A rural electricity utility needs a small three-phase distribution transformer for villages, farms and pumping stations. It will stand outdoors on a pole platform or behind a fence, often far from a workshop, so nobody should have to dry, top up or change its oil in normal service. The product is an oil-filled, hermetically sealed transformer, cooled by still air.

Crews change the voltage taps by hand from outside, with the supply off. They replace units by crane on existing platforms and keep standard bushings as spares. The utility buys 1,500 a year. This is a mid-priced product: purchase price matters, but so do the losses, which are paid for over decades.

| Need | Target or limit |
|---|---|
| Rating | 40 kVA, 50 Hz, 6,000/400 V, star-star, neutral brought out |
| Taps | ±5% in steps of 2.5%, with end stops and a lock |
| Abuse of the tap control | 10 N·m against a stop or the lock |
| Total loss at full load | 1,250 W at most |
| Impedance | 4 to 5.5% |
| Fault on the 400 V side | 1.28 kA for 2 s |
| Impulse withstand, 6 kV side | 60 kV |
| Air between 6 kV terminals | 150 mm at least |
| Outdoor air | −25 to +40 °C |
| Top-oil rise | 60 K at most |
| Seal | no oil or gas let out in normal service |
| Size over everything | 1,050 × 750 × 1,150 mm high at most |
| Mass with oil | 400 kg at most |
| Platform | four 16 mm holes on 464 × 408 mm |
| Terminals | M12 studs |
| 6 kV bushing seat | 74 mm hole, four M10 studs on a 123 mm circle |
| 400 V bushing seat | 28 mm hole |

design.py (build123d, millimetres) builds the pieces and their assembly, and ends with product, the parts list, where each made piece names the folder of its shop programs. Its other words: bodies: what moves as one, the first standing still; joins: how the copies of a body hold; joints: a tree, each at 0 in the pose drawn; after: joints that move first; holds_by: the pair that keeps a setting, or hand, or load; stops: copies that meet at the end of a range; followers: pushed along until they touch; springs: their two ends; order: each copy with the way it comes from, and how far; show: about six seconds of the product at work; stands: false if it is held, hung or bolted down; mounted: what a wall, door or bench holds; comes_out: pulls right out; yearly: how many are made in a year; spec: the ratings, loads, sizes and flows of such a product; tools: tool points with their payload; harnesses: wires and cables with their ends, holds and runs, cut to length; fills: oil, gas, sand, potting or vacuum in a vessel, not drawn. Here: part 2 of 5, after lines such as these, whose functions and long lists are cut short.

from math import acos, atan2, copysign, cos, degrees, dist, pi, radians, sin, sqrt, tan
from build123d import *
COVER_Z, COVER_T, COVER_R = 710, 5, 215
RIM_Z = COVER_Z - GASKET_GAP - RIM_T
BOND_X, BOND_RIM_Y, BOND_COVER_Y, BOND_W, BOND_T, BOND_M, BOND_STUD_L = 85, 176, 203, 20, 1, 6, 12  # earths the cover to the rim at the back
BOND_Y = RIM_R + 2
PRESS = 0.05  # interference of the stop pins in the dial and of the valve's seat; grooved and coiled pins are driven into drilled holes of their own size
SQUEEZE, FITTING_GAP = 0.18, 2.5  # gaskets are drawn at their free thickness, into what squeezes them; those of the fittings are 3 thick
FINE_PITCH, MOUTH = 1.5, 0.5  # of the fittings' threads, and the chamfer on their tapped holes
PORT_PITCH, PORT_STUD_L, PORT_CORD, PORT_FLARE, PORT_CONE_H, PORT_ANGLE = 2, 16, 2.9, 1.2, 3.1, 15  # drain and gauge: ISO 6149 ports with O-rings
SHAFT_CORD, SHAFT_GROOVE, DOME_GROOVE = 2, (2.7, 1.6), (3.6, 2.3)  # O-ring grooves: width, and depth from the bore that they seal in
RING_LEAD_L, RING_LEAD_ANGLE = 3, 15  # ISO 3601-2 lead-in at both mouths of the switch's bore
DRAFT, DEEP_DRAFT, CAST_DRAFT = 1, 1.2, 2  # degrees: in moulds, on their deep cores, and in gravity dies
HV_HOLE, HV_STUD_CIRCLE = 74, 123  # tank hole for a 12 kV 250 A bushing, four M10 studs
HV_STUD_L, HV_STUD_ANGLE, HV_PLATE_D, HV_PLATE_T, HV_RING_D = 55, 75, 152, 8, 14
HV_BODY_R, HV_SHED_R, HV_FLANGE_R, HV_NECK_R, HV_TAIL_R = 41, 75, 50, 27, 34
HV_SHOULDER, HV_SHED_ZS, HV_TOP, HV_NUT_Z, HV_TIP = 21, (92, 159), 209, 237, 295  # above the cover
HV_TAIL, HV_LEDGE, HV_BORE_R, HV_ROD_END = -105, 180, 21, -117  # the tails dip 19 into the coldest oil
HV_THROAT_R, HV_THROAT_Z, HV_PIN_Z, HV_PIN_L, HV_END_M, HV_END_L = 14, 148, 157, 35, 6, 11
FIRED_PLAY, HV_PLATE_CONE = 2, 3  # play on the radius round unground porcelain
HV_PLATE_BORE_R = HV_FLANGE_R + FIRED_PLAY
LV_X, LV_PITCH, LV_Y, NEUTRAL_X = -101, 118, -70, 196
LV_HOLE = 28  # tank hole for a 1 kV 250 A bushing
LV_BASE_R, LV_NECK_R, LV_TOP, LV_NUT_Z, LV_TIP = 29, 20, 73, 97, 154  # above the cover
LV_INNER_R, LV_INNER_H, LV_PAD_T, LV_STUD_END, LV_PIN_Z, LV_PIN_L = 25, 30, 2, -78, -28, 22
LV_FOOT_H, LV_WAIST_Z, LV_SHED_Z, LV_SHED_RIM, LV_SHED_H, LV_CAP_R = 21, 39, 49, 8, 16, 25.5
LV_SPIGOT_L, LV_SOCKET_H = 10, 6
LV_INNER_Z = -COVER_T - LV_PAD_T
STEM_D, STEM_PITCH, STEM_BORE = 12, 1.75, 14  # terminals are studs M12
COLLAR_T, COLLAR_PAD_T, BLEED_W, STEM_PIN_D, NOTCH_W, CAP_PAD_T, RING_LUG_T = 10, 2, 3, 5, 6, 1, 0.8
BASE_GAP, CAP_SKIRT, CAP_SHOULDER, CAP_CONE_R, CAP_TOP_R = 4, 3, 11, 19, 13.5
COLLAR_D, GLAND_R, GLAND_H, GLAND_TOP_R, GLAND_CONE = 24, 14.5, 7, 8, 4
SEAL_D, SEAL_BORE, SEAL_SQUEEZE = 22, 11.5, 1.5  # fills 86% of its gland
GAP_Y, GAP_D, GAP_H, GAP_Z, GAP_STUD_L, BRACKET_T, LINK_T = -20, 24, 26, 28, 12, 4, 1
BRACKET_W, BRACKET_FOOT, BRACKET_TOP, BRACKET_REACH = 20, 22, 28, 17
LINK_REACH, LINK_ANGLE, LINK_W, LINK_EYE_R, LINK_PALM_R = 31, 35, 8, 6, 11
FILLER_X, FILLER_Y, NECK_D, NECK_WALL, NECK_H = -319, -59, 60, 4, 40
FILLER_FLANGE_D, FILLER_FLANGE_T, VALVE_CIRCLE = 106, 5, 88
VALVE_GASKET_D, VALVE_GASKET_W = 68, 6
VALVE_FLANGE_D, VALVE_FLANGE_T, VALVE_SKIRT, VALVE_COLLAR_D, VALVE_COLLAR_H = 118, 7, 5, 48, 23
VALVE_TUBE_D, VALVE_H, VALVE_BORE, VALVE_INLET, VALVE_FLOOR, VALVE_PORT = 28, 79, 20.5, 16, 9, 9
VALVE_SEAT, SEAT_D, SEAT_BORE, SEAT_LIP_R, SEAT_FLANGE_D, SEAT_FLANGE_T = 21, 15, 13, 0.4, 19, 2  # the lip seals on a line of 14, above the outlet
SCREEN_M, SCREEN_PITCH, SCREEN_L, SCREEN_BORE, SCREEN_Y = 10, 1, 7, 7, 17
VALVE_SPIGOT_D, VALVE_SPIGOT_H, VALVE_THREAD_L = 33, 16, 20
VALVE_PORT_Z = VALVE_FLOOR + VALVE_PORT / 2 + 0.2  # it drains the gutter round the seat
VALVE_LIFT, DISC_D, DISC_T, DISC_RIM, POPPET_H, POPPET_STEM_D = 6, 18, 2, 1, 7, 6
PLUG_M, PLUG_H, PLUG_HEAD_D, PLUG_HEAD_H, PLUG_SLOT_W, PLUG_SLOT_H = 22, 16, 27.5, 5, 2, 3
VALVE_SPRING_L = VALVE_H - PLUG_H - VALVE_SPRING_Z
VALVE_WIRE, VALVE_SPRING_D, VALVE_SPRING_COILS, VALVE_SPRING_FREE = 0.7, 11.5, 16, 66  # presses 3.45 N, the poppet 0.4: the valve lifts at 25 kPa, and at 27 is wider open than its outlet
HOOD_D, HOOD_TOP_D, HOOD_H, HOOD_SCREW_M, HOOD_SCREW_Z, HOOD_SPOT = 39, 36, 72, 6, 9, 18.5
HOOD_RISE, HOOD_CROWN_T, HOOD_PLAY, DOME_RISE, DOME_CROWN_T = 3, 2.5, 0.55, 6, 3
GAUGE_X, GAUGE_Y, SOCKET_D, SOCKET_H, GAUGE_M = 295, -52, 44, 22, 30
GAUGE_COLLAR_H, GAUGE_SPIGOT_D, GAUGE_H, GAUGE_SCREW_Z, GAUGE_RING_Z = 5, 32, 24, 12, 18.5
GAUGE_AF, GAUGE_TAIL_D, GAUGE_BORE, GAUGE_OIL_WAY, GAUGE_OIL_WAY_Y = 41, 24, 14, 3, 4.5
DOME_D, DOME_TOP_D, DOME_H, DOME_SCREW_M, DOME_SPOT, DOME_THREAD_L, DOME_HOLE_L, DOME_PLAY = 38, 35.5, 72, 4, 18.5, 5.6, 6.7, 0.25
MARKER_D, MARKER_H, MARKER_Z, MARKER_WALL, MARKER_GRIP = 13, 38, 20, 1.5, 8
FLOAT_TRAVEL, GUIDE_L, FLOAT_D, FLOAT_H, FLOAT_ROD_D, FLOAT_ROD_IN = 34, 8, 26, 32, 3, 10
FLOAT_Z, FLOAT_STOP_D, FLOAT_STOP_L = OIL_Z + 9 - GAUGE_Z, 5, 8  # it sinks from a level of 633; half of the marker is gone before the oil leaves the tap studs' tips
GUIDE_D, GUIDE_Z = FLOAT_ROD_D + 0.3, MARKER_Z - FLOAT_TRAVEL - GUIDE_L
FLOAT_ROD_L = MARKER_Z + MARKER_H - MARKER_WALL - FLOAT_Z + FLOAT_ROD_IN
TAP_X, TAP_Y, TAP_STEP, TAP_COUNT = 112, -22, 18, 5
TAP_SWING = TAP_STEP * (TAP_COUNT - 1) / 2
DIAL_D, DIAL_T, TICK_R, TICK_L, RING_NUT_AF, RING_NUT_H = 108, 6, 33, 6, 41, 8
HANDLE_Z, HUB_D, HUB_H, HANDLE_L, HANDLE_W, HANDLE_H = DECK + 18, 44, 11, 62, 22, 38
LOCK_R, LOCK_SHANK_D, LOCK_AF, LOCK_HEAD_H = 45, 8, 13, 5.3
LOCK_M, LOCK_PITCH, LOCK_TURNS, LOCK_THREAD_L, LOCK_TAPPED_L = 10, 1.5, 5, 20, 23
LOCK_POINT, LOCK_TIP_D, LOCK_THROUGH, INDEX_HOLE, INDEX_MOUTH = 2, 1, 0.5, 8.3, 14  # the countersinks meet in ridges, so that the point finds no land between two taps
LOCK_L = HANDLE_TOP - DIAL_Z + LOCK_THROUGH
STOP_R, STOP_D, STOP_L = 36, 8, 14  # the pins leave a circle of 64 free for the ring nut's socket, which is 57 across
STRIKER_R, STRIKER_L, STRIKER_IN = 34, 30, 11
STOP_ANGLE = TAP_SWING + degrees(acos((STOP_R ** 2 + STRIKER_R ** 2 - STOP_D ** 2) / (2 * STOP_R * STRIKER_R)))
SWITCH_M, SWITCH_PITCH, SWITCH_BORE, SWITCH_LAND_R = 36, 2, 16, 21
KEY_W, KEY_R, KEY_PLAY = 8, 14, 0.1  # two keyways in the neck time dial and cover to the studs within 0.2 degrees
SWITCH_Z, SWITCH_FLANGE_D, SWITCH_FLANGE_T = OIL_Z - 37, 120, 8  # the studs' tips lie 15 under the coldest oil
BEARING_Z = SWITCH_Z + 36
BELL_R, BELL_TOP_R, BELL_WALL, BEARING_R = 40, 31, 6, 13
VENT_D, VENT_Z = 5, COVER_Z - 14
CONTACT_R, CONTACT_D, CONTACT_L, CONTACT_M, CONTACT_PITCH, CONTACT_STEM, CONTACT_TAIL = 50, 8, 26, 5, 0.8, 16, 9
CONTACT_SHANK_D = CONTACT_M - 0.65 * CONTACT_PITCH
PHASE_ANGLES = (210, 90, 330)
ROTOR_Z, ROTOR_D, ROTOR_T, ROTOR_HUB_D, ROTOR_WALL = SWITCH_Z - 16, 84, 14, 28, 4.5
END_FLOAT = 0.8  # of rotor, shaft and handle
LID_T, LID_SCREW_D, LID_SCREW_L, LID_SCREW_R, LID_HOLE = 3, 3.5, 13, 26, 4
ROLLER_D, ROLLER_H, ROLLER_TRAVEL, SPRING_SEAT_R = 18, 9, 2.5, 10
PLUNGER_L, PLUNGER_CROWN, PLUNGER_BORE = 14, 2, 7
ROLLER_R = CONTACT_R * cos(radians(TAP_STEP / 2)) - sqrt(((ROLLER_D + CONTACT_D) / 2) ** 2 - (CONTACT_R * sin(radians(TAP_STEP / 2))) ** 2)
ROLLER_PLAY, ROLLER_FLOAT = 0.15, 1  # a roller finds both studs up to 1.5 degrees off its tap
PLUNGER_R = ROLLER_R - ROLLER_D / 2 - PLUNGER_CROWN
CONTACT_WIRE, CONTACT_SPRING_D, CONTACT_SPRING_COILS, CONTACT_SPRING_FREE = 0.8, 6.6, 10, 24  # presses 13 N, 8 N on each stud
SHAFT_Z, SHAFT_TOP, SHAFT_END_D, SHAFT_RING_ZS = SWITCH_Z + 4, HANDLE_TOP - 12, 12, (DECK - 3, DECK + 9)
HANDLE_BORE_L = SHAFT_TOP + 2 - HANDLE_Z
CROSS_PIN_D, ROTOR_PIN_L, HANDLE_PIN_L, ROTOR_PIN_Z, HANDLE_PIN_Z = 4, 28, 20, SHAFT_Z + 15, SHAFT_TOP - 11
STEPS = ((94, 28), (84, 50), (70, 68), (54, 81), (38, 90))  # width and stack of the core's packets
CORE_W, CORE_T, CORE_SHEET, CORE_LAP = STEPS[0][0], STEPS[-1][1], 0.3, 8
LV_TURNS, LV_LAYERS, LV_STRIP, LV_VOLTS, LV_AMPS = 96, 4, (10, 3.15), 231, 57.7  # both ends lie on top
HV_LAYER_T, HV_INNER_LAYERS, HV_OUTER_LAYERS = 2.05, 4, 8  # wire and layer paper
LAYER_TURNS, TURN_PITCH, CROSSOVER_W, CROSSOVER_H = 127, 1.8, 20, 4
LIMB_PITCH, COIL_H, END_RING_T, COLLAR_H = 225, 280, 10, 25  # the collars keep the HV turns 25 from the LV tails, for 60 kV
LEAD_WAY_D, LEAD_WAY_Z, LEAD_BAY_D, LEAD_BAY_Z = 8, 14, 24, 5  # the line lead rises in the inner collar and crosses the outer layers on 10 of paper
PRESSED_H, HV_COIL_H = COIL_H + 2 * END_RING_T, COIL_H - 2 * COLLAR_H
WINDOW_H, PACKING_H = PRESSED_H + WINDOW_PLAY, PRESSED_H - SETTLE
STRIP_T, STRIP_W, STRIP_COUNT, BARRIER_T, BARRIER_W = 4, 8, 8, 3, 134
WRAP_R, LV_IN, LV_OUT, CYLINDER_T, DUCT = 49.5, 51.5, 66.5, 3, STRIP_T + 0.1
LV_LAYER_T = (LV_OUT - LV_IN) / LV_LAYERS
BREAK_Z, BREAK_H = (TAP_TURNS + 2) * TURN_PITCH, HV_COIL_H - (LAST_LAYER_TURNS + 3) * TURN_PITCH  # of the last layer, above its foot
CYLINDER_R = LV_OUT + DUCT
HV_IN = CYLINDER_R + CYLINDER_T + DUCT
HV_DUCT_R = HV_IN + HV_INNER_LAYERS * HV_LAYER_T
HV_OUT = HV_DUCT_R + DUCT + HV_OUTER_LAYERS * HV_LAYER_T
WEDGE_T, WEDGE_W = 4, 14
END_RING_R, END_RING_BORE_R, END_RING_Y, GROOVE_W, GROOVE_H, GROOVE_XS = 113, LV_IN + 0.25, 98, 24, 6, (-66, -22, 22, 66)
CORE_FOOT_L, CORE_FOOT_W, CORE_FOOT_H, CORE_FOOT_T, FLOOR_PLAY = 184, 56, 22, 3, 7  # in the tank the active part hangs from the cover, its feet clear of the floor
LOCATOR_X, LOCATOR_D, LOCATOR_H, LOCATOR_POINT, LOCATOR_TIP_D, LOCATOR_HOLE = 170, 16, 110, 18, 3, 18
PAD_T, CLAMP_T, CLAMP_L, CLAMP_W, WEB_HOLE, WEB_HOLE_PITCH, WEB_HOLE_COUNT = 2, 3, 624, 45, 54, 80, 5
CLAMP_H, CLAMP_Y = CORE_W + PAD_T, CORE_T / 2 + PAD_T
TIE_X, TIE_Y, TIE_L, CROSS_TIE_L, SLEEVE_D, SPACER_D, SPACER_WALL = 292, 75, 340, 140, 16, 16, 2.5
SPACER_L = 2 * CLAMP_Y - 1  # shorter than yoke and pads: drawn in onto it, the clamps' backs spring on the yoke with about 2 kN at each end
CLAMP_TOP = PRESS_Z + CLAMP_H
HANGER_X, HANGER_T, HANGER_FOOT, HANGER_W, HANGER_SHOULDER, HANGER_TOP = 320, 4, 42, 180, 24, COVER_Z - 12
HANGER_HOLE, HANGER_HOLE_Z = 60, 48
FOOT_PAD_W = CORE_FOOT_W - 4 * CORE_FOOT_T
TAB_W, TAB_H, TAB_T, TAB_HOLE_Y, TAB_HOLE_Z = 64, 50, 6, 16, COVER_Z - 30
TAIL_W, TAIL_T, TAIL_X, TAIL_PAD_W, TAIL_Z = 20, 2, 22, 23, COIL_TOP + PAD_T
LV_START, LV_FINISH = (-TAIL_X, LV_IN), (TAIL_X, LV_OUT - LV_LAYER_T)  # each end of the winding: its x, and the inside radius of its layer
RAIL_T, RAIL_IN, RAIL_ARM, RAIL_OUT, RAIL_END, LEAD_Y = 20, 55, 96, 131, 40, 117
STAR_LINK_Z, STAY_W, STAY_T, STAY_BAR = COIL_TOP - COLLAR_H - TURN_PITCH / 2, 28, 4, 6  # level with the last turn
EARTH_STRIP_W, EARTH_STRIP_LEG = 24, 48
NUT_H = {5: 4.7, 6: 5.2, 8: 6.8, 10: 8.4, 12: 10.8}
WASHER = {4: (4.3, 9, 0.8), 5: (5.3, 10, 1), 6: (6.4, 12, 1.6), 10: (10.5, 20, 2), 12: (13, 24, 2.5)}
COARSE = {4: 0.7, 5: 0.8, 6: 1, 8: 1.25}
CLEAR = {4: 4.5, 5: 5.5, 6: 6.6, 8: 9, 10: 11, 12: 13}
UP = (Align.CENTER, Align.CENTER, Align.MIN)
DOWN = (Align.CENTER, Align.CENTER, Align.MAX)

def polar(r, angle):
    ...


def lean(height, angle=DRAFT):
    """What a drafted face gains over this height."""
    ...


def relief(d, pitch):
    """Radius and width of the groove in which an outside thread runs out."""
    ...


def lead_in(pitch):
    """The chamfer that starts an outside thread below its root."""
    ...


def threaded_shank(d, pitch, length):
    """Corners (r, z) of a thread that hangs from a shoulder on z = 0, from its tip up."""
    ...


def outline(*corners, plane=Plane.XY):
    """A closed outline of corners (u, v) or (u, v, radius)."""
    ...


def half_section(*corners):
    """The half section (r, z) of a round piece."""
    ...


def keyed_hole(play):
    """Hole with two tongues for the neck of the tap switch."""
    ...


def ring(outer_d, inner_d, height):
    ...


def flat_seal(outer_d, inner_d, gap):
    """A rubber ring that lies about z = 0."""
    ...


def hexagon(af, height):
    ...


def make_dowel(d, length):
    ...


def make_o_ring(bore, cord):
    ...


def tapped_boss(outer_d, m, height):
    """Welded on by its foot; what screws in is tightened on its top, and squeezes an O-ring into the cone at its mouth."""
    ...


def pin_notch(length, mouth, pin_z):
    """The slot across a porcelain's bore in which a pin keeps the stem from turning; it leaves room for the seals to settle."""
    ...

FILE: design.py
def cap_stop(neck_r):
    """Stops a cap once the rod seal is squeezed, and takes the stem's 5 kN from glaze to glaze."""
    return ring(2 * neck_r, 2 * GLAND_R, CAP_PAD_T)


def make_hv_cap_pad():
    return cap_stop(HV_NECK_R)


def make_cap_pad():
    return cap_stop(LV_NECK_R)


def make_hv_gasket():
    return flat_seal(2 * HV_FLANGE_R, HV_HOLE - 4, BASE_GAP)


def make_rod_seal():
    """A conical ring, stretched over the stem."""
    height, r = GLAND_H + SEAL_SQUEEZE, SEAL_D / 2
    side = height - (r - GLAND_TOP_R)
    with BuildPart() as part:
        revolve(half_section((SEAL_BORE / 2 + lean(height, DRAFT / 2), 0), (r + lean(side), 0), (r, side), (GLAND_TOP_R, height), (SEAL_BORE / 2, height)), Axis.Z)
    return part.part


def stem(foot, tip, pin_z):
    with BuildPart() as part:
        with Locations((0, 0, foot)):
            Cylinder(STEM_D / 2, tip - foot, align=UP)
        chamfer(part.edges().filter_by(GeomType.CIRCLE), lead_in(STEM_PITCH))
        with Locations(Plane.YZ), Locations((0, pin_z)):
            Hole(STEM_PIN_D / 2)
    return part.part


def make_hv_rod():
    with BuildPart() as part:
        add(stem(HV_ROD_END, HV_TIP, HV_PIN_Z))
        revolve(Pos(0, 0, HV_ROD_END) * half_section((0, -HV_END_L), *threaded_shank(HV_END_M, COARSE[HV_END_M], HV_END_L), (0, 0)), Axis.Z)  # stud for the lead's ring lug
    return part.part


def make_rod_collar():  # brazed on
    return ring(COLLAR_D, STEM_D + 0.1, COLLAR_T)


def make_collar_pad():
    """Hard seat of the collar under the porcelain's ledge; its slit lets the air out from under the cap when the tank is evacuated."""
    with BuildPart() as part:
        add(ring(COLLAR_D, STEM_D + 0.5, COLLAR_PAD_T))
        Box(COLLAR_D, BLEED_W, COLLAR_PAD_T, align=(Align.MIN, Align.CENTER, Align.MIN), mode=Mode.SUBTRACT)
    return part.part


def make_hv_clamp_plate():
    """Its cone bears on the spring ring that lies on the porcelain's shoulder. Its four nuts get 5 N m, crosswise, which squeezes the gasket."""
    bore = HV_PLATE_BORE_R
    with BuildPart() as part:
        revolve(half_section((bore + HV_PLATE_CONE, 0), (HV_PLATE_D / 2, 0), (HV_PLATE_D / 2, HV_PLATE_T), (bore, HV_PLATE_T), (bore, HV_PLATE_CONE)), Axis.Z)
        with PolarLocations(HV_STUD_CIRCLE / 2, 4, HV_STUD_ANGLE):
            Hole(CLEAR[10] / 2)
    return part.part


def make_spring_ring():
    return make_o_ring(2 * HV_BODY_R, HV_RING_D)


def make_lv_porcelain():
    b, n, spigot = LV_BASE_R, LV_NECK_R, LV_HOLE / 2 - 1
    with BuildPart() as part:
        revolve(half_section((STEM_BORE / 2, -LV_SPIGOT_L), (spigot, -LV_SPIGOT_L, 1), (spigot, BASE_GAP), (b, BASE_GAP, 2), (b, LV_FOOT_H, 10), (n + 1, LV_WAIST_Z, 8),
                             (n + 1, LV_SHED_Z + 1, 1.5), (b - 0.5, LV_SHED_Z, 3), (b - 0.5, LV_SHED_Z + LV_SHED_RIM, 5), (n, LV_SHED_Z + LV_SHED_H, 5),
                             (n - 1, LV_TOP, 1.5), (STEM_BORE / 2, LV_TOP)), Axis.Z)
    return part.part


def make_lv_inner_porcelain():
    """Origin on the face that bears on the pad under the cover."""
    with BuildPart() as part:
        revolve(half_section((STEM_BORE / 2, -LV_INNER_H), (LV_INNER_R - 3, -LV_INNER_H, 4), (LV_INNER_R, 0, 1.5), (LV_HOLE / 2 + 0.5, 0),
                             (LV_HOLE / 2, -LV_SOCKET_H), (STEM_BORE / 2, -LV_SOCKET_H)), Axis.Z)
        add(pin_notch(LV_PIN_L, -LV_INNER_H, LV_PIN_Z - LV_INNER_Z), mode=Mode.SUBTRACT)
    return part.part


def make_lv_gasket():
    return flat_seal(2 * LV_BASE_R - 1, LV_HOLE - 1, BASE_GAP)


def make_lv_pad():
    return ring(2 * LV_INNER_R, LV_HOLE - 1, LV_PAD_T)


def make_lv_stud():
    return stem(LV_STUD_END, LV_TIP, LV_PIN_Z)


def z_strap(first, rise, second, t, width):
    """A strap bent to a Z in the YZ plane: one leg toward +y on z = 0, the other toward -y on z = rise."""
    with BuildPart() as part:
        extrude(outline((first, 0), (first, t), (t, t, t), (t, rise + t, 2 * t), (-second, rise + t), (-second, rise), (0, rise, t), (0, 0, 2 * t), plane=Plane.YZ), width / 2, both=True)
    return part.part


def make_bonding_strap():
    """Its lower leg is screwed under the rim, its upper leg bolted under the cover, both on bare steel."""
    rim, cover = BOND_Y - BOND_RIM_Y, BOND_COVER_Y - BOND_Y
    with BuildPart() as part:
        add(z_strap(rim + BOND_W / 2, COVER_Z - RIM_Z, cover + BOND_W / 2, BOND_T, BOND_W))
        fillet(part.edges().filter_by(Axis.Z).group_by(SortBy.LENGTH)[0], 4)
        with Locations((0, rim), (0, -cover)):
            Hole(CLEAR[BOND_M] / 2)
    return part.part


LINK_Z = GAP_Z + GAP_H
LINK_RISE = LV_NUT_Z + WASHER[12][2] + NUT_H[12] - LINK_Z


def make_gap_bracket():
    with BuildPart() as part:
        add(z_strap(BRACKET_FOOT, GAP_Z - BRACKET_T, BRACKET_TOP, BRACKET_T, BRACKET_W))
        with Locations((0, -BRACKET_REACH)):
            Hole(CLEAR[6] / 2)
    return part.part


def make_spark_gap():
    with BuildPart() as part:
        Cylinder(GAP_D / 2, GAP_H, align=UP)
        fillet(part.edges().filter_by(GeomType.CIRCLE), 3)
        with Locations((0, 0, GAP_H / 2)):
            Cylinder(3, GAP_H + 2 * GAP_STUD_L)
    return part.part


def make_gap_link():  # rises behind the neutral bushing
    """Origin under the upright; the upper leg reaches the terminal, the lower one turns aside to the spark gap."""
    x, behind = polar(GAP_Y - LV_Y, 90 + LINK_ANGLE)
    y, w, r = behind - LINK_REACH, LINK_W / 2, LINK_EYE_R
    with BuildPart() as part:
        add(z_strap(y + LINK_W, LINK_RISE, LINK_REACH + LINK_PALM_R + 1, LINK_T, 2 * (LINK_W - x)))
        with BuildSketch():
            add(outline((-w, -LINK_REACH), (w, -LINK_REACH), (w, y + r, r), (x - r, y + r, r - 1), (x - r, y - r, r - 1), (-w, y - r, 1)))
            with Locations((0, -LINK_REACH)):
                Circle(LINK_PALM_R)
        extrude(amount=LINK_RISE + LINK_T, mode=Mode.INTERSECT)
        with Locations((x, y)):
            Hole(CLEAR[6] / 2)
        with Locations((0, -LINK_REACH)):
            Hole(CLEAR[12] / 2)
    return part.part


# Filler and relief valve: the valve's body has its origin on the filler's flange

def make_filler_neck():
    return ring(NECK_D, NECK_D - 2 * NECK_WALL, NECK_H)


def make_filler_flange():
    with BuildPart() as part:
        add(ring(FILLER_FLANGE_D, NECK_D - 2 * NECK_WALL, FILLER_FLANGE_T))
        with PolarLocations(VALVE_CIRCLE / 2, 4):
            Hole(CLEAR[8] / 2)
    return part.part


def make_valve_gasket():
    return flat_seal(VALVE_GASKET_D, VALVE_GASKET_D - 2 * VALVE_GASKET_W, FITTING_GAP)


def valve_casting():
    """Corners (r, z) of the faces that stay as cast: the flange's rim and top, and the collar's foot."""
    flange = VALVE_FLANGE_D / 2
    return (flange, -VALVE_SKIRT), (flange - 0.6, VALVE_FLANGE_T, 2), (VALVE_COLLAR_D / 2 + 1, VALVE_FLANGE_T, 3)


def make_valve_body():
    """Its skirt centres it on the filler's flange, to which it is bolted metal on metal; the gasket lies in a recess."""
    spigot, tube, bore, m = VALVE_SPIGOT_D / 2, VALVE_TUBE_D / 2, VALVE_BORE / 2, PLUG_M / 2
    step, thread_end, recess = VALVE_COLLAR_H + VALVE_SPIGOT_H, VALVE_H - VALVE_THREAD_L, FILLER_FLANGE_D / 2 + 0.5
    gasket = VALVE_GASKET_D / 2 + 0.5
    with BuildPart() as part:
        revolve(half_section((VALVE_INLET / 2, FITTING_GAP + MOUTH), (VALVE_INLET / 2 + MOUTH, FITTING_GAP), (gasket, FITTING_GAP, 0.5), (gasket, 0),
                             (recess, 0, 0.5), (recess, -VALVE_SKIRT), *valve_casting(), (VALVE_COLLAR_D / 2, VALVE_COLLAR_H, 1.5),
                             (spigot, VALVE_COLLAR_H), (spigot, step), (tube, step + 1), (tube, VALVE_H, 0.5), (m + MOUTH, VALVE_H), (m, VALVE_H - MOUTH),
                             (m, thread_end), (bore, thread_end), (bore, VALVE_FLOOR), (VALVE_INLET / 2, VALVE_FLOOR)), Axis.Z)
        with PolarLocations(VALVE_CIRCLE / 2, 4):
            Hole(CLEAR[8] / 2)
        with BuildSketch(Plane.XZ), Locations((0, VALVE_PORT_Z)):  # outlet at the back
            Circle(VALVE_PORT / 2)
        extrude(amount=-SCREEN_Y, mode=Mode.SUBTRACT)
        with BuildSketch(Plane.XZ.offset(-SCREEN_Y)), Locations((0, VALVE_PORT_Z)):
            Circle(SCREEN_M / 2)
        extrude(amount=SCREEN_Y - VALVE_COLLAR_D / 2 - 2, mode=Mode.SUBTRACT)
        with BuildSketch(Plane.XZ), Locations((0, VALVE_COLLAR_H + HOOD_SCREW_Z)):
            Circle(HOOD_SCREW_M / 2)
        extrude(amount=spigot + 1, mode=Mode.SUBTRACT)
    return part.part


def make_valve_seat():
    """A nozzle with a round lip, pressed into the body from below, with sealant, as far as its flange."""
    r, bore, fit, flange, foot = SEAT_D / 2, SEAT_BORE / 2, (VALVE_INLET + PRESS) / 2, SEAT_FLANGE_D / 2, FITTING_GAP - SEAT_FLANGE_T
    with BuildPart() as part:
        revolve(half_section((bore, foot), (flange, foot), (flange, FITTING_GAP), (fit, FITTING_GAP), (fit, VALVE_FLOOR), (r, VALVE_FLOOR + 2),
                             (r, VALVE_SEAT, SEAT_LIP_R), (bore, VALVE_SEAT, SEAT_LIP_R)), Axis.Z)
    return part.part


def make_vent_screen():
    """Screwed into the valve's outlet, against rain, grit and insects."""
    with BuildPart() as part:
        add(ring(SCREEN_M, SCREEN_BORE, SCREEN_L))
        with Locations((0, 0, SCREEN_L)):
            Box(SCREEN_M, 1.2, 1.2, align=DOWN, mode=Mode.SUBTRACT)
    return part.part


def make_poppet():
    """A rim holds the disc; the shoulder on the stem stops the lift."""
    r, recess, guide, stem = VALVE_BORE / 2 - 0.25, DISC_D / 2 + 0.1, VALVE_SPRING_D / 2 - VALVE_WIRE - 0.3, POPPET_STEM_D / 2 - 0.1
    shoulder = POPPET_H + VALVE_SPRING_L - VALVE_LIFT
    with BuildPart() as part:
        revolve(half_section((0, 0), (recess, 0), (recess, -DISC_RIM), (r, -DISC_RIM), (r, POPPET_H, 0.5), (guide, POPPET_H), (guide, shoulder, 0.5), (stem, shoulder),
                             (stem, shoulder + PLUG_H, 0.5), (0, shoulder + PLUG_H)), Axis.Z)
    return part.part


def make_valve_disc():
    """Hangs from z = 0."""
    with BuildPart() as part:
        Cylinder(DISC_D / 2, DISC_T, align=DOWN)
    return part.part


def coil_spring(outer_d, wire, length):
    return ring(outer_d, outer_d - 2 * wire, length)


def make_valve_spring():
    return coil_spring(VALVE_SPRING_D, VALVE_WIRE, VALVE_SPRING_L)


def make_spring_plug():
    """Origin under its head, which is tightened on the body's mouth; its bore guides the poppet."""
    bore, head = POPPET_STEM_D / 2, PLUG_HEAD_D / 2
    with BuildPart() as part:
        revolve(half_section((bore, MOUTH - PLUG_H), (bore + MOUTH, -PLUG_H), *threaded_shank(PLUG_M, FINE_PITCH, PLUG_H), (head, 0), (head, PLUG_HEAD_H - 0.5), (head - 0.5, PLUG_HEAD_H), (bore, PLUG_HEAD_H)), Axis.Z)
        with Locations((0, 0, PLUG_HEAD_H)):
            Box(PLUG_HEAD_D, PLUG_SLOT_W, PLUG_SLOT_H, align=DOWN, mode=Mode.SUBTRACT)
    return part.part


def screw_seat(m, spot, bore, z):
    """A clearance hole through a cap's front wall, and the flat for the screw's head."""
    hole, flat, depth = CLEAR[m] / 2, m + 0.75, spot - bore + 1
    with BuildPart() as part:
        with Locations(Plane.XZ.offset(spot)), Locations((0, z)):
            Cone(hole - lean(depth), hole, depth, align=DOWN)
            Cone(flat, flat + lean(6), 6, align=UP)
    return part.part


def hood_screw_seat():
    return screw_seat(HOOD_SCREW_M, HOOD_SPOT, VALVE_SPIGOT_D / 2, HOOD_SCREW_Z)


def crowned(mouth_r, top_r, height, rise, edge_r):
    """The half section of a drafted cap, or of the room in it, under a crown that rises so far to its middle."""
    shoulder = (top_r, height - rise)
    with BuildSketch(Plane.XZ) as sketch:
        with BuildLine():
            Polyline((0, height), (0, 0), (mouth_r, 0), shoulder)
            TangentArc((0, height), shoulder, tangent=(1, 0))
        make_face()
        fillet(sketch.vertices().sort_by_distance((*shoulder, 0))[0], edge_r)
    return sketch.sketch


def make_valve_hood():
    mouth, crown = VALVE_SPIGOT_D / 2 + HOOD_PLAY, HOOD_H - HOOD_CROWN_T
    with BuildPart() as part:
        revolve(crowned(HOOD_D / 2, HOOD_TOP_D / 2, HOOD_H, HOOD_RISE, 5), Axis.Z)
        revolve(crowned(mouth, mouth - lean(crown, DEEP_DRAFT), crown, HOOD_RISE - 0.5, 2), Axis.Z, mode=Mode.SUBTRACT)
        add(hood_screw_seat(), mode=Mode.SUBTRACT)
    return part.part


# Oil gauge: the body has its origin on the socket's top

def make_gauge_socket():
    return tapped_boss(SOCKET_D, GAUGE_M, SOCKET_H)


def ring_groove(bore, z, width, depth):
    """The room of an O-ring that seals in this bore."""
    with BuildPart() as part:
        with Locations((0, 0, z - width / 2)):
            add(ring(bore, bore - 2 * depth, width))
    return part.part


def make_gauge_body():
    tail, spigot, collar, floor = GAUGE_TAIL_D / 2, GAUGE_SPIGOT_D / 2 - DOME_PLAY, SOCKET_D / 2, GUIDE_Z + GUIDE_L
    with BuildPart() as part:
        revolve(half_section((GUIDE_D / 2, GUIDE_Z), (tail, GUIDE_Z, 1), (tail, -PORT_STUD_L), *threaded_shank(GAUGE_M, PORT_PITCH, PORT_STUD_L),
                             (collar, 0), (collar, GAUGE_COLLAR_H, 1), (spigot, GAUGE_COLLAR_H), (spigot, GAUGE_H - 1.5), (spigot - 0.7, GAUGE_H),
                             (GAUGE_BORE / 2 + MOUTH, GAUGE_H), (GAUGE_BORE / 2, GAUGE_H - MOUTH), (GAUGE_BORE / 2, floor), (GUIDE_D / 2, floor)), Axis.Z)
        add(ring_groove(GAUGE_SPIGOT_D, GAUGE_RING_Z, *DOME_GROOVE), mode=Mode.SUBTRACT)
        with GridLocations(GAUGE_AF + 4, 0, 2, 1):  # spanner flats
            Box(4, SOCKET_D, GAUGE_COLLAR_H, align=UP, mode=Mode.SUBTRACT)
        with Locations(Plane.XZ.offset(spigot)), Locations((0, GAUGE_SCREW_Z)):  # blind, so that it stays tight
            CounterBoreHole((DOME_SCREW_M - COARSE[DOME_SCREW_M]) / 2, DOME_SCREW_M / 2, DOME_THREAD_L, DOME_HOLE_L)
        with GridLocations(0, 2 * GAUGE_OIL_WAY_Y, 1, 2):  # let the dome breathe and drain
            Hole(GAUGE_OIL_WAY / 2)
    return part.part


def dome_screw_seat():
    return screw_seat(DOME_SCREW_M, DOME_SPOT, GAUGE_SPIGOT_D / 2, GAUGE_SCREW_Z - GAUGE_COLLAR_H)


def make_gauge_dome():
    mouth, crown = GAUGE_SPIGOT_D / 2 + lean(GAUGE_RING_Z - GAUGE_COLLAR_H, DEEP_DRAFT), DOME_H - DOME_CROWN_T
    with BuildPart() as part:
        revolve(crowned(DOME_D / 2, DOME_TOP_D / 2, DOME_H, DOME_RISE, 8), Axis.Z)
        revolve(crowned(mouth, mouth - lean(crown, DEEP_DRAFT), crown, DOME_RISE - 1.5, 5), Axis.Z, mode=Mode.SUBTRACT)
        Cone(mouth + 0.5, mouth - 0.5, 3, align=UP, mode=Mode.SUBTRACT)  # leads the O-ring in
        add(dome_screw_seat(), mode=Mode.SUBTRACT)
    return part.part


def make_marker():
    """A thimble, pressed on the rod's knurl by the boss under its crown."""
    r, w, rod, crown = MARKER_D / 2, MARKER_WALL, FLOAT_ROD_D / 2 - 0.05, MARKER_H - MARKER_WALL
    slope, boss = lean(MARKER_H, DRAFT / 2), crown - MARKER_GRIP
    with BuildPart() as part:
        revolve(half_section((r - w, 0), (r, 0), (r - slope, MARKER_H, 2), (0, MARKER_H), (0, crown), (rod, crown), (rod, boss + 0.5), (rod + 0.3, boss), (rod + 1.2, boss),
                             (rod + 1.35, crown, 0.4), (r - w - slope, crown, 0.6)), Axis.Z)
    return part.part


def make_float_rod():
    return make_dowel(FLOAT_ROD_D, FLOAT_ROD_L)


def make_float_stop():
    """A ferrule, crimped on the rod; the float lifts it against the guide."""
    return ring(FLOAT_STOP_D, FLOAT_ROD_D, FLOAT_STOP_L)


def make_float():
    """Closed-cell foam; hangs from z = 0."""
    r, end, rod = FLOAT_D / 2, FLOAT_D / 2 - lean(FLOAT_H / 2), FLOAT_ROD_D / 2 + 0.05
    with BuildPart() as part:
        revolve(half_section((0, -FLOAT_H), (end, -FLOAT_H, 3), (r, -FLOAT_H / 2), (end, 0, 3), (rod, 0), (rod, -FLOAT_ROD_IN), (0, -FLOAT_ROD_IN)), Axis.Z)
    return part.part


# Tap switch

CONTACT_ANGLES = [phase + (k - TAP_COUNT / 2) * TAP_STEP for phase in PHASE_ANGLES for k in range(TAP_COUNT + 1)]


def switch_moulding():
    """A bell with a keyed neck, origin under its contact flange; a land inside the gasket bears on the cover, and the bore is cored small."""
    shoulder, top, bearing = COVER_Z - FITTING_GAP - SWITCH_Z, HANDLE_Z - SWITCH_Z, BEARING_Z - SWITCH_Z
    flange, neck, core, lead = SWITCH_FLANGE_D / 2, SWITCH_M / 2, SWITCH_BORE / 2 - 0.5, lead_in(SWITCH_PITCH)
    ceiling, land, mouth = shoulder - BELL_WALL - 1, COVER_Z - SWITCH_Z, KEY_W / 2 + lean(neck - KEY_R, DRAFT / 2)
    with BuildPart() as part:
        revolve(half_section((BELL_R - BELL_WALL, 0), (flange, 0), (flange - 0.2, SWITCH_FLANGE_T, 1), (BELL_R, SWITCH_FLANGE_T, 2), (BELL_TOP_R, shoulder, 1),
                             (SWITCH_LAND_R + 0.1, shoulder), (SWITCH_LAND_R, land), (neck, land), (neck, top - lead), (neck - lead, top), (core - lean(top - bearing), top), (core, bearing),
                             (BEARING_R, bearing), (BEARING_R + lean(ceiling - bearing), ceiling, 2), (BELL_TOP_R - BELL_WALL + 1, ceiling, 2)), Axis.Z)
        for s in (-1, 1):
            extrude(outline((-KEY_W / 2, s * KEY_R), (KEY_W / 2, s * KEY_R), (mouth, s * neck), (-mouth, s * neck), plane=Plane.XY.offset(land)), top - land, dir=(0, 0, 1), mode=Mode.SUBTRACT)
        with Locations(*[polar(CONTACT_R, angle) for angle in CONTACT_ANGLES]):
            Cone(CLEAR[CONTACT_M] / 2 - 0.1, CLEAR[CONTACT_M] / 2 - 0.1 + lean(SWITCH_FLANGE_T), SWITCH_FLANGE_T, align=UP, mode=Mode.SUBTRACT)
    return part.part


def make_switch_body():
    bore, bearing = SWITCH_BORE / 2, BEARING_Z - SWITCH_Z
    mouth = bore + lean(RING_LEAD_L, RING_LEAD_ANGLE)
    with BuildPart() as part:
        add(switch_moulding())
        Hole(bore)
        with Locations((0, 0, bearing)):  # leads the O-rings in
            Cone(mouth, bore, RING_LEAD_L, align=UP, mode=Mode.SUBTRACT)
        with Locations((0, 0, HANDLE_Z - SWITCH_Z)):
            Cone(bore, mouth, RING_LEAD_L, align=DOWN, mode=Mode.SUBTRACT)
        with BuildSketch(Plane.XZ.offset(SWITCH_M / 2)), Locations((0, VENT_Z - SWITCH_Z)):  # lets the air out of the bell
            Circle(VENT_D / 2)
        extrude(amount=SWITCH_FLANGE_D / 2, mode=Mode.SUBTRACT)
    return part.part


def make_switch_gasket():
    return flat_seal(2 * (BELL_TOP_R - 2), 2 * SWITCH_LAND_R + 0.5, FITTING_GAP)


def make_dial_washer():
    """Holds the dial off the cover for the lock screw's point, and lets the ring nut come up hard."""
    return ring(2 * (BELL_TOP_R - 2), SWITCH_M + 0.5, FITTING_GAP)


def contact_stem(length):
    """Corners (r, z) of a thread that is rolled on a thinner shank, from its shoulder on z = 0 up."""
    m, lead, shank = CONTACT_M / 2, lead_in(CONTACT_PITCH), CONTACT_SHANK_D / 2
    return (shank, 0), (shank, 2 * CONTACT_PITCH), (m, 2.5 * CONTACT_PITCH), (m, length - lead), (m - lead, length), (0, length)


def make_contact():
    """Origin under the flange, to which its upper stem is nutted; the lower one takes the lead's ring lug, metal on metal."""
    r = CONTACT_D / 2
    with BuildPart() as part:
        revolve(half_section(*[(x, -CONTACT_L - z) for x, z in contact_stem(CONTACT_TAIL)[::-1]], (r, -CONTACT_L), (r, 0), *contact_stem(CONTACT_STEM)), Axis.Z)
    return part.part


def lid_screws():
    return PolarLocations(LID_SCREW_R, len(PHASE_ANGLES), PHASE_ANGLES[0] + 60)


def roller_way(wall, root):
    """Plan of the way for a roller, its plunger and its spring along +x, grown by a wall."""
    back, wide, slim = ROLLER_R - ROLLER_D / 2 - ROLLER_TRAVEL - 0.5 - wall, ROLLER_D / 2 + ROLLER_FLOAT + wall, ROLLER_H / 2 + ROLLER_PLAY + wall
    half = [(root, slim, 1), (back, slim, 1), (back, wide, 1.5), (ROTOR_D / 2 + 1, wide)]
    return outline(*[(c[0], -c[1], *c[2:]) for c in half], *half[::-1])


def rotor_moulding():
    """A drive plate with a hub above and three ways below, origin on the face for the lid; the socket for the shaft is cored small."""
    r, hub, w, top, floor = ROTOR_D / 2, ROTOR_HUB_D / 2, ROTOR_WALL, BEARING_Z - END_FLOAT - ROTOR_Z, SHAFT_Z - ROTOR_Z
    socket, core, pilot = SWITCH_BORE / 2 - 0.5, SPRING_SEAT_R - w, 0.44 * LID_SCREW_D
    with BuildPart() as part:
        for angle in PHASE_ANGLES:
            extrude(Pos(0, 0, ROTOR_T) * Rot(0, 0, angle) * Rot(180, 0, 0) * roller_way(w, 0), ROTOR_T, taper=DRAFT)
        with Locations((0, 0, ROTOR_T)):
            Cylinder(r, w, align=DOWN)
        with lid_screws():
            Cone(w, w + lean(ROTOR_T), ROTOR_T, align=UP)
        revolve(half_section((0, 0), (r - lean(ROTOR_T), 0), (r, ROTOR_T), (0, ROTOR_T)), Axis.Z, mode=Mode.INTERSECT)
        revolve(half_section((0, ROTOR_T), (hub + 3, ROTOR_T), (hub + lean(top), ROTOR_T + 3, 3), (hub, top), (socket, top), (socket - lean(top - floor), floor), (0, floor)), Axis.Z)
        Cone(core, core - lean(floor - w), floor - w, align=UP, mode=Mode.SUBTRACT)
        for angle in PHASE_ANGLES:
            extrude(Rot(0, 0, angle) * roller_way(0, SPRING_SEAT_R), ROLLER_H + 2 * ROLLER_PLAY, taper=DRAFT / 2, mode=Mode.SUBTRACT)
        with lid_screws():
            Cone(pilot + 0.1, pilot - 0.1, LID_SCREW_L - LID_T + 1.5, align=UP, mode=Mode.SUBTRACT)
    return part.part


def make_rotor():
    with BuildPart() as part:
        add(rotor_moulding())
        with Locations((0, 0, SHAFT_Z - ROTOR_Z)):
            Cylinder(SWITCH_BORE / 2, BEARING_Z - SHAFT_Z, align=UP, mode=Mode.SUBTRACT)
        with Locations(Plane.YZ), Locations((0, ROTOR_PIN_Z - ROTOR_Z)):
            Hole(CROSS_PIN_D / 2)
    return part.part


def make_rotor_lid():
    """Closes the ways from below; hangs from z = 0."""
    with BuildPart() as part:
        Cylinder(ROTOR_D / 2 - 0.5, LID_T, align=DOWN)
        with lid_screws():
            Hole(LID_HOLE / 2)
    return part.part


def make_roller():
    with BuildPart() as part:
        Cylinder(ROLLER_D / 2, ROLLER_H)
        chamfer(part.edges().filter_by(GeomType.CIRCLE), 0.5)
    return part.part

def make_plunger():
    """A cup over the spring, origin on the spring's seat."""
    r, bore, mouth = ROLLER_H / 2, PLUNGER_BORE / 2, PLUNGER_CROWN - PLUNGER_L
    with BuildPart() as part:
        revolve(half_section((0, 0), (bore, 0), (bore, mouth), (r, mouth, 0.5), (r, PLUNGER_CROWN, 0.5), (0, PLUNGER_CROWN)), Axis.Z)
    return part.part


def make_contact_spring():
    return coil_spring(CONTACT_SPRING_D, CONTACT_WIRE, PLUNGER_R - SPRING_SEAT_R)


def make_switch_shaft():
    r, end, step, top = SWITCH_BORE / 2 - 0.05, SHAFT_END_D / 2 - 0.05, HANDLE_Z - 0.3 - SHAFT_Z, SHAFT_TOP - SHAFT_Z
    with BuildPart() as part:
        revolve(half_section((0, 0), (r - 1, 0), (r, 1), (r, step - 1), (r - 1, step), (end, step), (end, top - 1), (end - 1, top), (0, top)), Axis.Z)
        for z in SHAFT_RING_ZS:
            add(ring_groove(SWITCH_BORE, z - SHAFT_Z, *SHAFT_GROOVE), mode=Mode.SUBTRACT)
        with Locations(Plane.YZ), Locations((0, ROTOR_PIN_Z - SHAFT_Z), (0, HANDLE_PIN_Z - SHAFT_Z)):
            Hole(CROSS_PIN_D / 2)
    return part.part


def make_dial():
    with BuildPart() as part:
        Cylinder(DIAL_D / 2, DIAL_T, align=UP)
        extrude(keyed_hole(0.1), DIAL_T, mode=Mode.SUBTRACT)
        with Locations((0, 0, DIAL_T)), PolarLocations(LOCK_R, TAP_COUNT, -90 - TAP_SWING, TAP_COUNT * TAP_STEP):  # for the lock screw
            CounterSinkHole(INDEX_HOLE / 2, INDEX_MOUTH / 2, counter_sink_angle=90)
        with Locations((0, 0, DIAL_T)), PolarLocations(TICK_R, TAP_COUNT, -90 - TAP_SWING, TAP_COUNT * TAP_STEP):
            Box(TICK_L, 0.3, 0.3, align=DOWN, mode=Mode.SUBTRACT)
        with Locations(*[polar(STOP_R, -90 + s * STOP_ANGLE) for s in (-1, 1)]):
            Hole((STOP_D - PRESS) / 2)
    return part.part


def make_ring_nut():
    with BuildPart() as part:
        add(hexagon(RING_NUT_AF, RING_NUT_H))
        Hole(SWITCH_M / 2)
        chamfer(part.edges().filter_by(GeomType.CIRCLE).sort_by(SortBy.RADIUS)[:2], MOUTH)
    return part.part


def handle_grip():
    """Stays as cast: it leans away from the parting on the hub's top, and is blended into the hub."""
    hub, half, blend = HUB_D / 2, HANDLE_W / 2, 2.5
    with BuildPart() as bar:
        extrude(outline((-half, -HANDLE_L, 4), (half, -HANDLE_L, 4), (half, hub - 4, 6), (-half, hub - 4, 6), plane=Plane.XY.offset(HUB_H)), HANDLE_H, taper=CAST_DRAFT)
        fillet(bar.faces().sort_by(Axis.Z)[-1].edges(), 1.5)
    with BuildPart() as part:
        Cylinder(2 * HANDLE_L, HUB_H, align=UP)
        add(bar.part)
        fillet(part.faces().filter_by(Plane.XY).sort_by(Axis.Z)[1].inner_wires()[0].edges(), blend)
        with Locations((0, 0, HUB_H)):
            Cone(hub, hub - blend, blend, align=UP, mode=Mode.INTERSECT)
        add(bar.part)
    return part.part


def make_tap_handle():
    with BuildPart() as part:
        Cylinder(HUB_D / 2, HUB_H, align=UP)
        add(handle_grip())
        Cylinder(SHAFT_END_D / 2, HANDLE_BORE_L, align=UP, mode=Mode.SUBTRACT)
        with Locations((0, -LOCK_R, HUB_H + HANDLE_H)):
            CounterBoreHole((LOCK_M - LOCK_PITCH) / 2, LOCK_M / 2, LOCK_TAPPED_L)
        with Locations((0, -STRIKER_R, HUB_H)):  # for the pin that meets the dial's stops
            Cylinder(STOP_D / 2, STRIKER_IN + 1, align=UP, mode=Mode.SUBTRACT)
        with Locations(Plane.YZ), Locations((0, HANDLE_PIN_Z - HANDLE_Z)):
            Hole(CROSS_PIN_D / 2)
    return part.part


def make_lock_screw():
    """Origin under its head, which is tightened on the handle; its point draws the handle onto a tap, and its plain end then stands in a hole of the dial."""
    m, shank, (root, width) = LOCK_M / 2, LOCK_SHANK_D / 2, relief(LOCK_M, LOCK_PITCH)
    with BuildPart() as part:
        revolve(half_section((0, -LOCK_L), (LOCK_TIP_D / 2, -LOCK_L), (shank, LOCK_POINT - LOCK_L),
                             (shank, -LOCK_THREAD_L), (m, m - shank - LOCK_THREAD_L), (m, -width), (root, -width), (root, 0), (0, 0)), Axis.Z)
        add(hexagon(LOCK_AF, LOCK_HEAD_H))
    return part.part


# Core, coils and frame

LIMB_L = (WINDOW_H + CORE_W) / 2


def laminated(sheet):
    """A leg of the core; sheet(half width, shift of the mitres) gives the corners (x, z) of a packet's sheets."""
    with BuildPart() as part:
        for k, (width, stack) in enumerate(STEPS):
            under = STEPS[k - 1][1] if k else 0
            corners = sheet(width / 2, (-1) ** k * CORE_LAP / 2)
            for side in (-1, 1):
                extrude(outline(*corners, plane=Plane.XZ.offset(side * under / 2)), (stack - under) / 2, dir=(0, -side, 0))
    return part.part


def make_yoke():
    """Mitred at both ends and notched for the centre limb, window side up."""
    p = LIMB_PITCH
    return laminated(lambda w, s: ((-p - w - s, -w), (p + w + s, -w), (p - w + s, w), (w - s, w), (0, s), (s - w, w), (w - p - s, w)))


def make_outer_limb():
    h = LIMB_L
    return laminated(lambda w, s: ((-w, s + w - h), (w, s - w - h), (w, h + w - s), (-w, h - w - s)))


def make_centre_limb():
    h = LIMB_L
    return laminated(lambda w, s: ((0, s - h), (w, s + w - h), (w, h - w - s), (0, h - s), (-w, h - w - s), (-w, s + w - h)))


def channel(width, depth, t, plane):
    """A bent channel whose back lies on the plane's v axis, open toward +u."""
    h = width / 2
    return outline((depth, -h), (depth, t - h), (t, t - h, t), (t, h - t, t), (depth, h - t), (depth, h), (0, h, 2 * t), (0, -h, 2 * t), plane=plane)


def make_core_clamp():
    """Back on y = 0, open toward +y. Only the lower flange is holed for the locators, and the front clamps lie turned over: the active part goes in one way round."""
    with BuildPart() as part:
        extrude(channel(CLAMP_H, CLAMP_W, CLAMP_T, Plane.YZ), CLAMP_L / 2, both=True)
        with Locations(*[(s * x, TIE_Y - CLAMP_Y) for s in (-1, 1) for x in (LIMB_PITCH / 2, LIMB_PITCH, TIE_X)]):
            Hole(CLEAR[10] / 2)
        with Locations(Plane.XZ), GridLocations(2 * TIE_X, 0, 2, 1):
            Hole(CLEAR[10] / 2)
        with Locations(Plane.XZ), GridLocations(WEB_HOLE_PITCH, 0, WEB_HOLE_COUNT, 1):  # lighten it, and let the pad dry
            Hole(WEB_HOLE / 2)
        with BuildSketch(), Locations((0, TIE_Y - CLAMP_Y)), GridLocations(2 * LOCATOR_X, 0, 2, 1):
            Circle(LOCATOR_HOLE / 2)
        extrude(amount=-CLAMP_H, mode=Mode.SUBTRACT)
    return part.part


def make_yoke_pad():
    """Between yoke and clamp, notched at both ends so that the earth strip passes at either."""
    with BuildPart() as part:
        with BuildSketch():
            Rectangle(2 * LIMB_PITCH + CORE_W, CORE_W)
            with Locations((0, CORE_W / 2)), GridLocations(2 * LIMB_PITCH, 0, 2, 1):
                Rectangle(EARTH_STRIP_W + 2, 2 * (EARTH_STRIP_LEG - PAD_T + 1), mode=Mode.SUBTRACT)
        extrude(amount=PAD_T / 2, both=True)
    return part.part


def make_clamp_spacer():
    """Stops the cross rod's nuts once they have sprung the clamps' backs, which are drawn flat."""
    return ring(SPACER_D, SPACER_D - 2 * SPACER_WALL, SPACER_L)


def make_foot_pad():
    """Insulates the bottom yoke from a core foot."""
    with BuildPart() as part:
        Box(FOOT_PAD_W, CORE_T, PAD_T, align=UP)
    return part.part


def make_core_foot():
    """Back on z = 0, legs down; the active part stands on it outside the tank, and the slots let the clamps close."""
    with BuildPart() as part:
        extrude(channel(CORE_FOOT_W, CORE_FOOT_H, CORE_FOOT_T, Plane((0, 0, 0), x_dir=(0, 0, -1), z_dir=(0, 1, 0))), CORE_FOOT_L / 2, both=True)
        with BuildSketch(), GridLocations(0, 2 * TIE_Y, 1, 2):
            SlotCenterToCenter(4, CLEAR[10], rotation=90)
        extrude(amount=-CORE_FOOT_T, mode=Mode.SUBTRACT)
    return part.part


def make_earth_strip():
    """Pinched against the yoke's outer sheet and bolted to the clamp: the core's one earth."""
    t, bend, reach = PAD_T, 2 * CLAMP_T, TIE_Y - CLAMP_Y
    with BuildPart() as part:
        extrude(outline((0, t - EARTH_STRIP_LEG), (0, 0, bend), (reach + 12, 0), (reach + 12, t), (-t, t, bend + t), (-t, t - EARTH_STRIP_LEG), plane=Plane.YZ), EARTH_STRIP_W / 2, both=True)
        with Locations((0, reach)):
            Hole(CLEAR[10] / 2)
    return part.part


def make_hanger():
    """Outer face on x = 0, foot toward -x on z = 0; it stops short of the yoke."""
    t, height = HANGER_T, HANGER_TOP - CLAMP_TOP
    side = [(HANGER_W / 2, 0), (HANGER_W / 2, HANGER_SHOULDER), (TAB_W / 2, HANGER_SHOULDER + (HANGER_W - TAB_W) / 2, 20), (TAB_W / 2, height, 6)]
    with BuildPart() as part:
        extrude(outline((-HANGER_FOOT, 0), (0, 0, 2 * t), (0, height), (-t, height), (-t, t, t), (-HANGER_FOOT, t), plane=Plane.XZ), HANGER_W / 2, both=True)
        extrude(outline(*side, *[(-c[0], *c[1:]) for c in side[::-1]], plane=Plane.YZ), HANGER_FOOT, both=True, mode=Mode.INTERSECT)
        with Locations((TIE_X - HANGER_X, 0)), GridLocations(0, 2 * TIE_Y, 1, 2):
            Hole(CLEAR[10] / 2)
        with Locations(Plane.YZ), Locations((0, TAB_HOLE_Z - CLAMP_TOP)), GridLocations(2 * TAB_HOLE_Y, 0, 2, 1):
            Hole(CLEAR[10] / 2)
        with Locations(Plane.YZ), Locations((0, HANGER_HOLE_Z)):  # lightens it, and lets the oil pass to the round end
            Hole(HANGER_HOLE / 2)
    return part.part


def make_end_ring():
    """Grooved on the coil's side, +z, for the oil and the LV tails; the cross groove feeds the ducts under the yoke. Its flats lie on the phase barriers."""
    with BuildPart() as part:
        with BuildSketch():
            Circle(END_RING_R)
            Rectangle(LIMB_PITCH - BARRIER_T, 2 * END_RING_Y, mode=Mode.INTERSECT)
            Circle(END_RING_BORE_R, mode=Mode.SUBTRACT)
        extrude(amount=END_RING_T)
        with Locations(*[(x, 0, END_RING_T) for x in GROOVE_XS]):
            Box(GROOVE_W, LIMB_PITCH, GROOVE_H, align=DOWN, mode=Mode.SUBTRACT)
        with Locations((0, 0, END_RING_T)):
            Box(LIMB_PITCH, GROOVE_W, GROOVE_H, align=DOWN, mode=Mode.SUBTRACT)
    return part.part


def make_limb_wrap():
    """Runs on into both end rings, so that it stands between the start tail and the limb."""
    return ring(2 * LV_IN, 2 * WRAP_R, PACKING_H)


def make_core_wedge():
    """Driven between the limb's outer packet and the wrap, so that the coil bears on the core."""
    with BuildPart() as part:
        Box(WEDGE_T, WEDGE_W, PACKING_H, align=(Align.MIN, Align.CENTER, Align.MIN))
    return part.part


def strip_r(layer_r):
    """The inside of the bare LV strip in a layer."""
    return layer_r + (LV_LAYER_T - LV_STRIP[1]) / 2


def make_lv_coil():
    """The strip's bared ends are set up above the top turns: the start in the first layer, the finish in the last."""
    with BuildPart() as part:
        add(ring(2 * LV_OUT, 2 * LV_IN, COIL_H))
        for x, layer_r in (LV_START, LV_FINISH):
            with BuildSketch(Plane.XY.offset(COIL_H)):
                Circle(strip_r(layer_r) + LV_STRIP[1])
                Circle(strip_r(layer_r), mode=Mode.SUBTRACT)
                with Locations((x, -LV_OUT / 2)):
                    Rectangle(TAIL_W, LV_OUT, mode=Mode.INTERSECT)
            extrude(amount=PAD_T)
    return part.part


def make_duct_strip():
    with BuildPart() as part:
        Box(STRIP_T, STRIP_W, COIL_H, align=(Align.MIN, Align.CENTER, Align.MIN))
    return part.part


def make_barrier_cylinder():
    return ring(2 * (CYLINDER_R + CYLINDER_T), 2 * CYLINDER_R, COIL_H)


def make_hv_coil():
    """Starts on top of its first layer, crosses the oil duct on top after the fourth, and ends on top of the twelfth, which rises 36 turns to the break and 79 beyond it."""
    with BuildPart() as part:
        add(ring(2 * HV_DUCT_R, 2 * HV_IN, HV_COIL_H))
        with Locations((0, -HV_DUCT_R - DUCT / 2, HV_COIL_H)):
            Box(CROSSOVER_W, 2 * DUCT, CROSSOVER_H, align=DOWN)
        add(ring(2 * HV_OUT, 2 * (HV_DUCT_R + DUCT), HV_COIL_H))
        with Locations((0, 0, BREAK_Z)):
            add(ring(2 * HV_OUT, 2 * (HV_OUT - HV_LAYER_T), BREAK_H), mode=Mode.SUBTRACT)
    return part.part


def edge_strip(outer_r, inner_r, way_d, way_z):
    """Paper that fills the HV layers out to the coil's height, with a way for the line lead."""
    with BuildPart() as part:
        add(ring(2 * outer_r, 2 * inner_r, COLLAR_H))
        with BuildSketch(Plane.XZ), Locations((-TAIL_X, way_z)):
            Circle(way_d / 2)
        extrude(amount=-outer_r, mode=Mode.SUBTRACT)
    return part.part


def make_inner_collar():
    return edge_strip(HV_DUCT_R, HV_IN, LEAD_BAY_D, LEAD_BAY_Z)


def make_coil_collar():
    return edge_strip(HV_OUT, HV_DUCT_R + DUCT, LEAD_WAY_D, LEAD_WAY_Z)


def make_phase_barrier():
    """Glued between the lower end rings; it stops short of the top clamps, like sleeves and wedges."""
    with BuildPart() as part:
        Box(BARRIER_T, BARRIER_W, PACKING_H, align=UP)
    return part.part


def make_rod_sleeve():
    return ring(SLEEVE_D, 10.2, PACKING_H)


def make_link_stay():
    """Sits on a rod sleeve, astride the phase barrier, and holds an HV star link away from the rod."""
    w, reach = STAY_W / 2, LEAD_Y - TIE_Y
    with BuildPart() as part:
        with BuildSketch():
            add(outline((-w, -w, 4), (w, -w, 4), (w, reach + STAY_BAR / 2, 4), (-w, reach + STAY_BAR / 2, 4)))
            Circle(SLEEVE_D / 2 + 0.05, mode=Mode.SUBTRACT)
            Rectangle(BARRIER_T + 1, STAY_W, align=(Align.CENTER, Align.MAX), mode=Mode.SUBTRACT)
        extrude(amount=STAY_T)
        with Locations((0, reach - STAY_BAR)):
            Hole(STAY_BAR / 2)
    return part.part
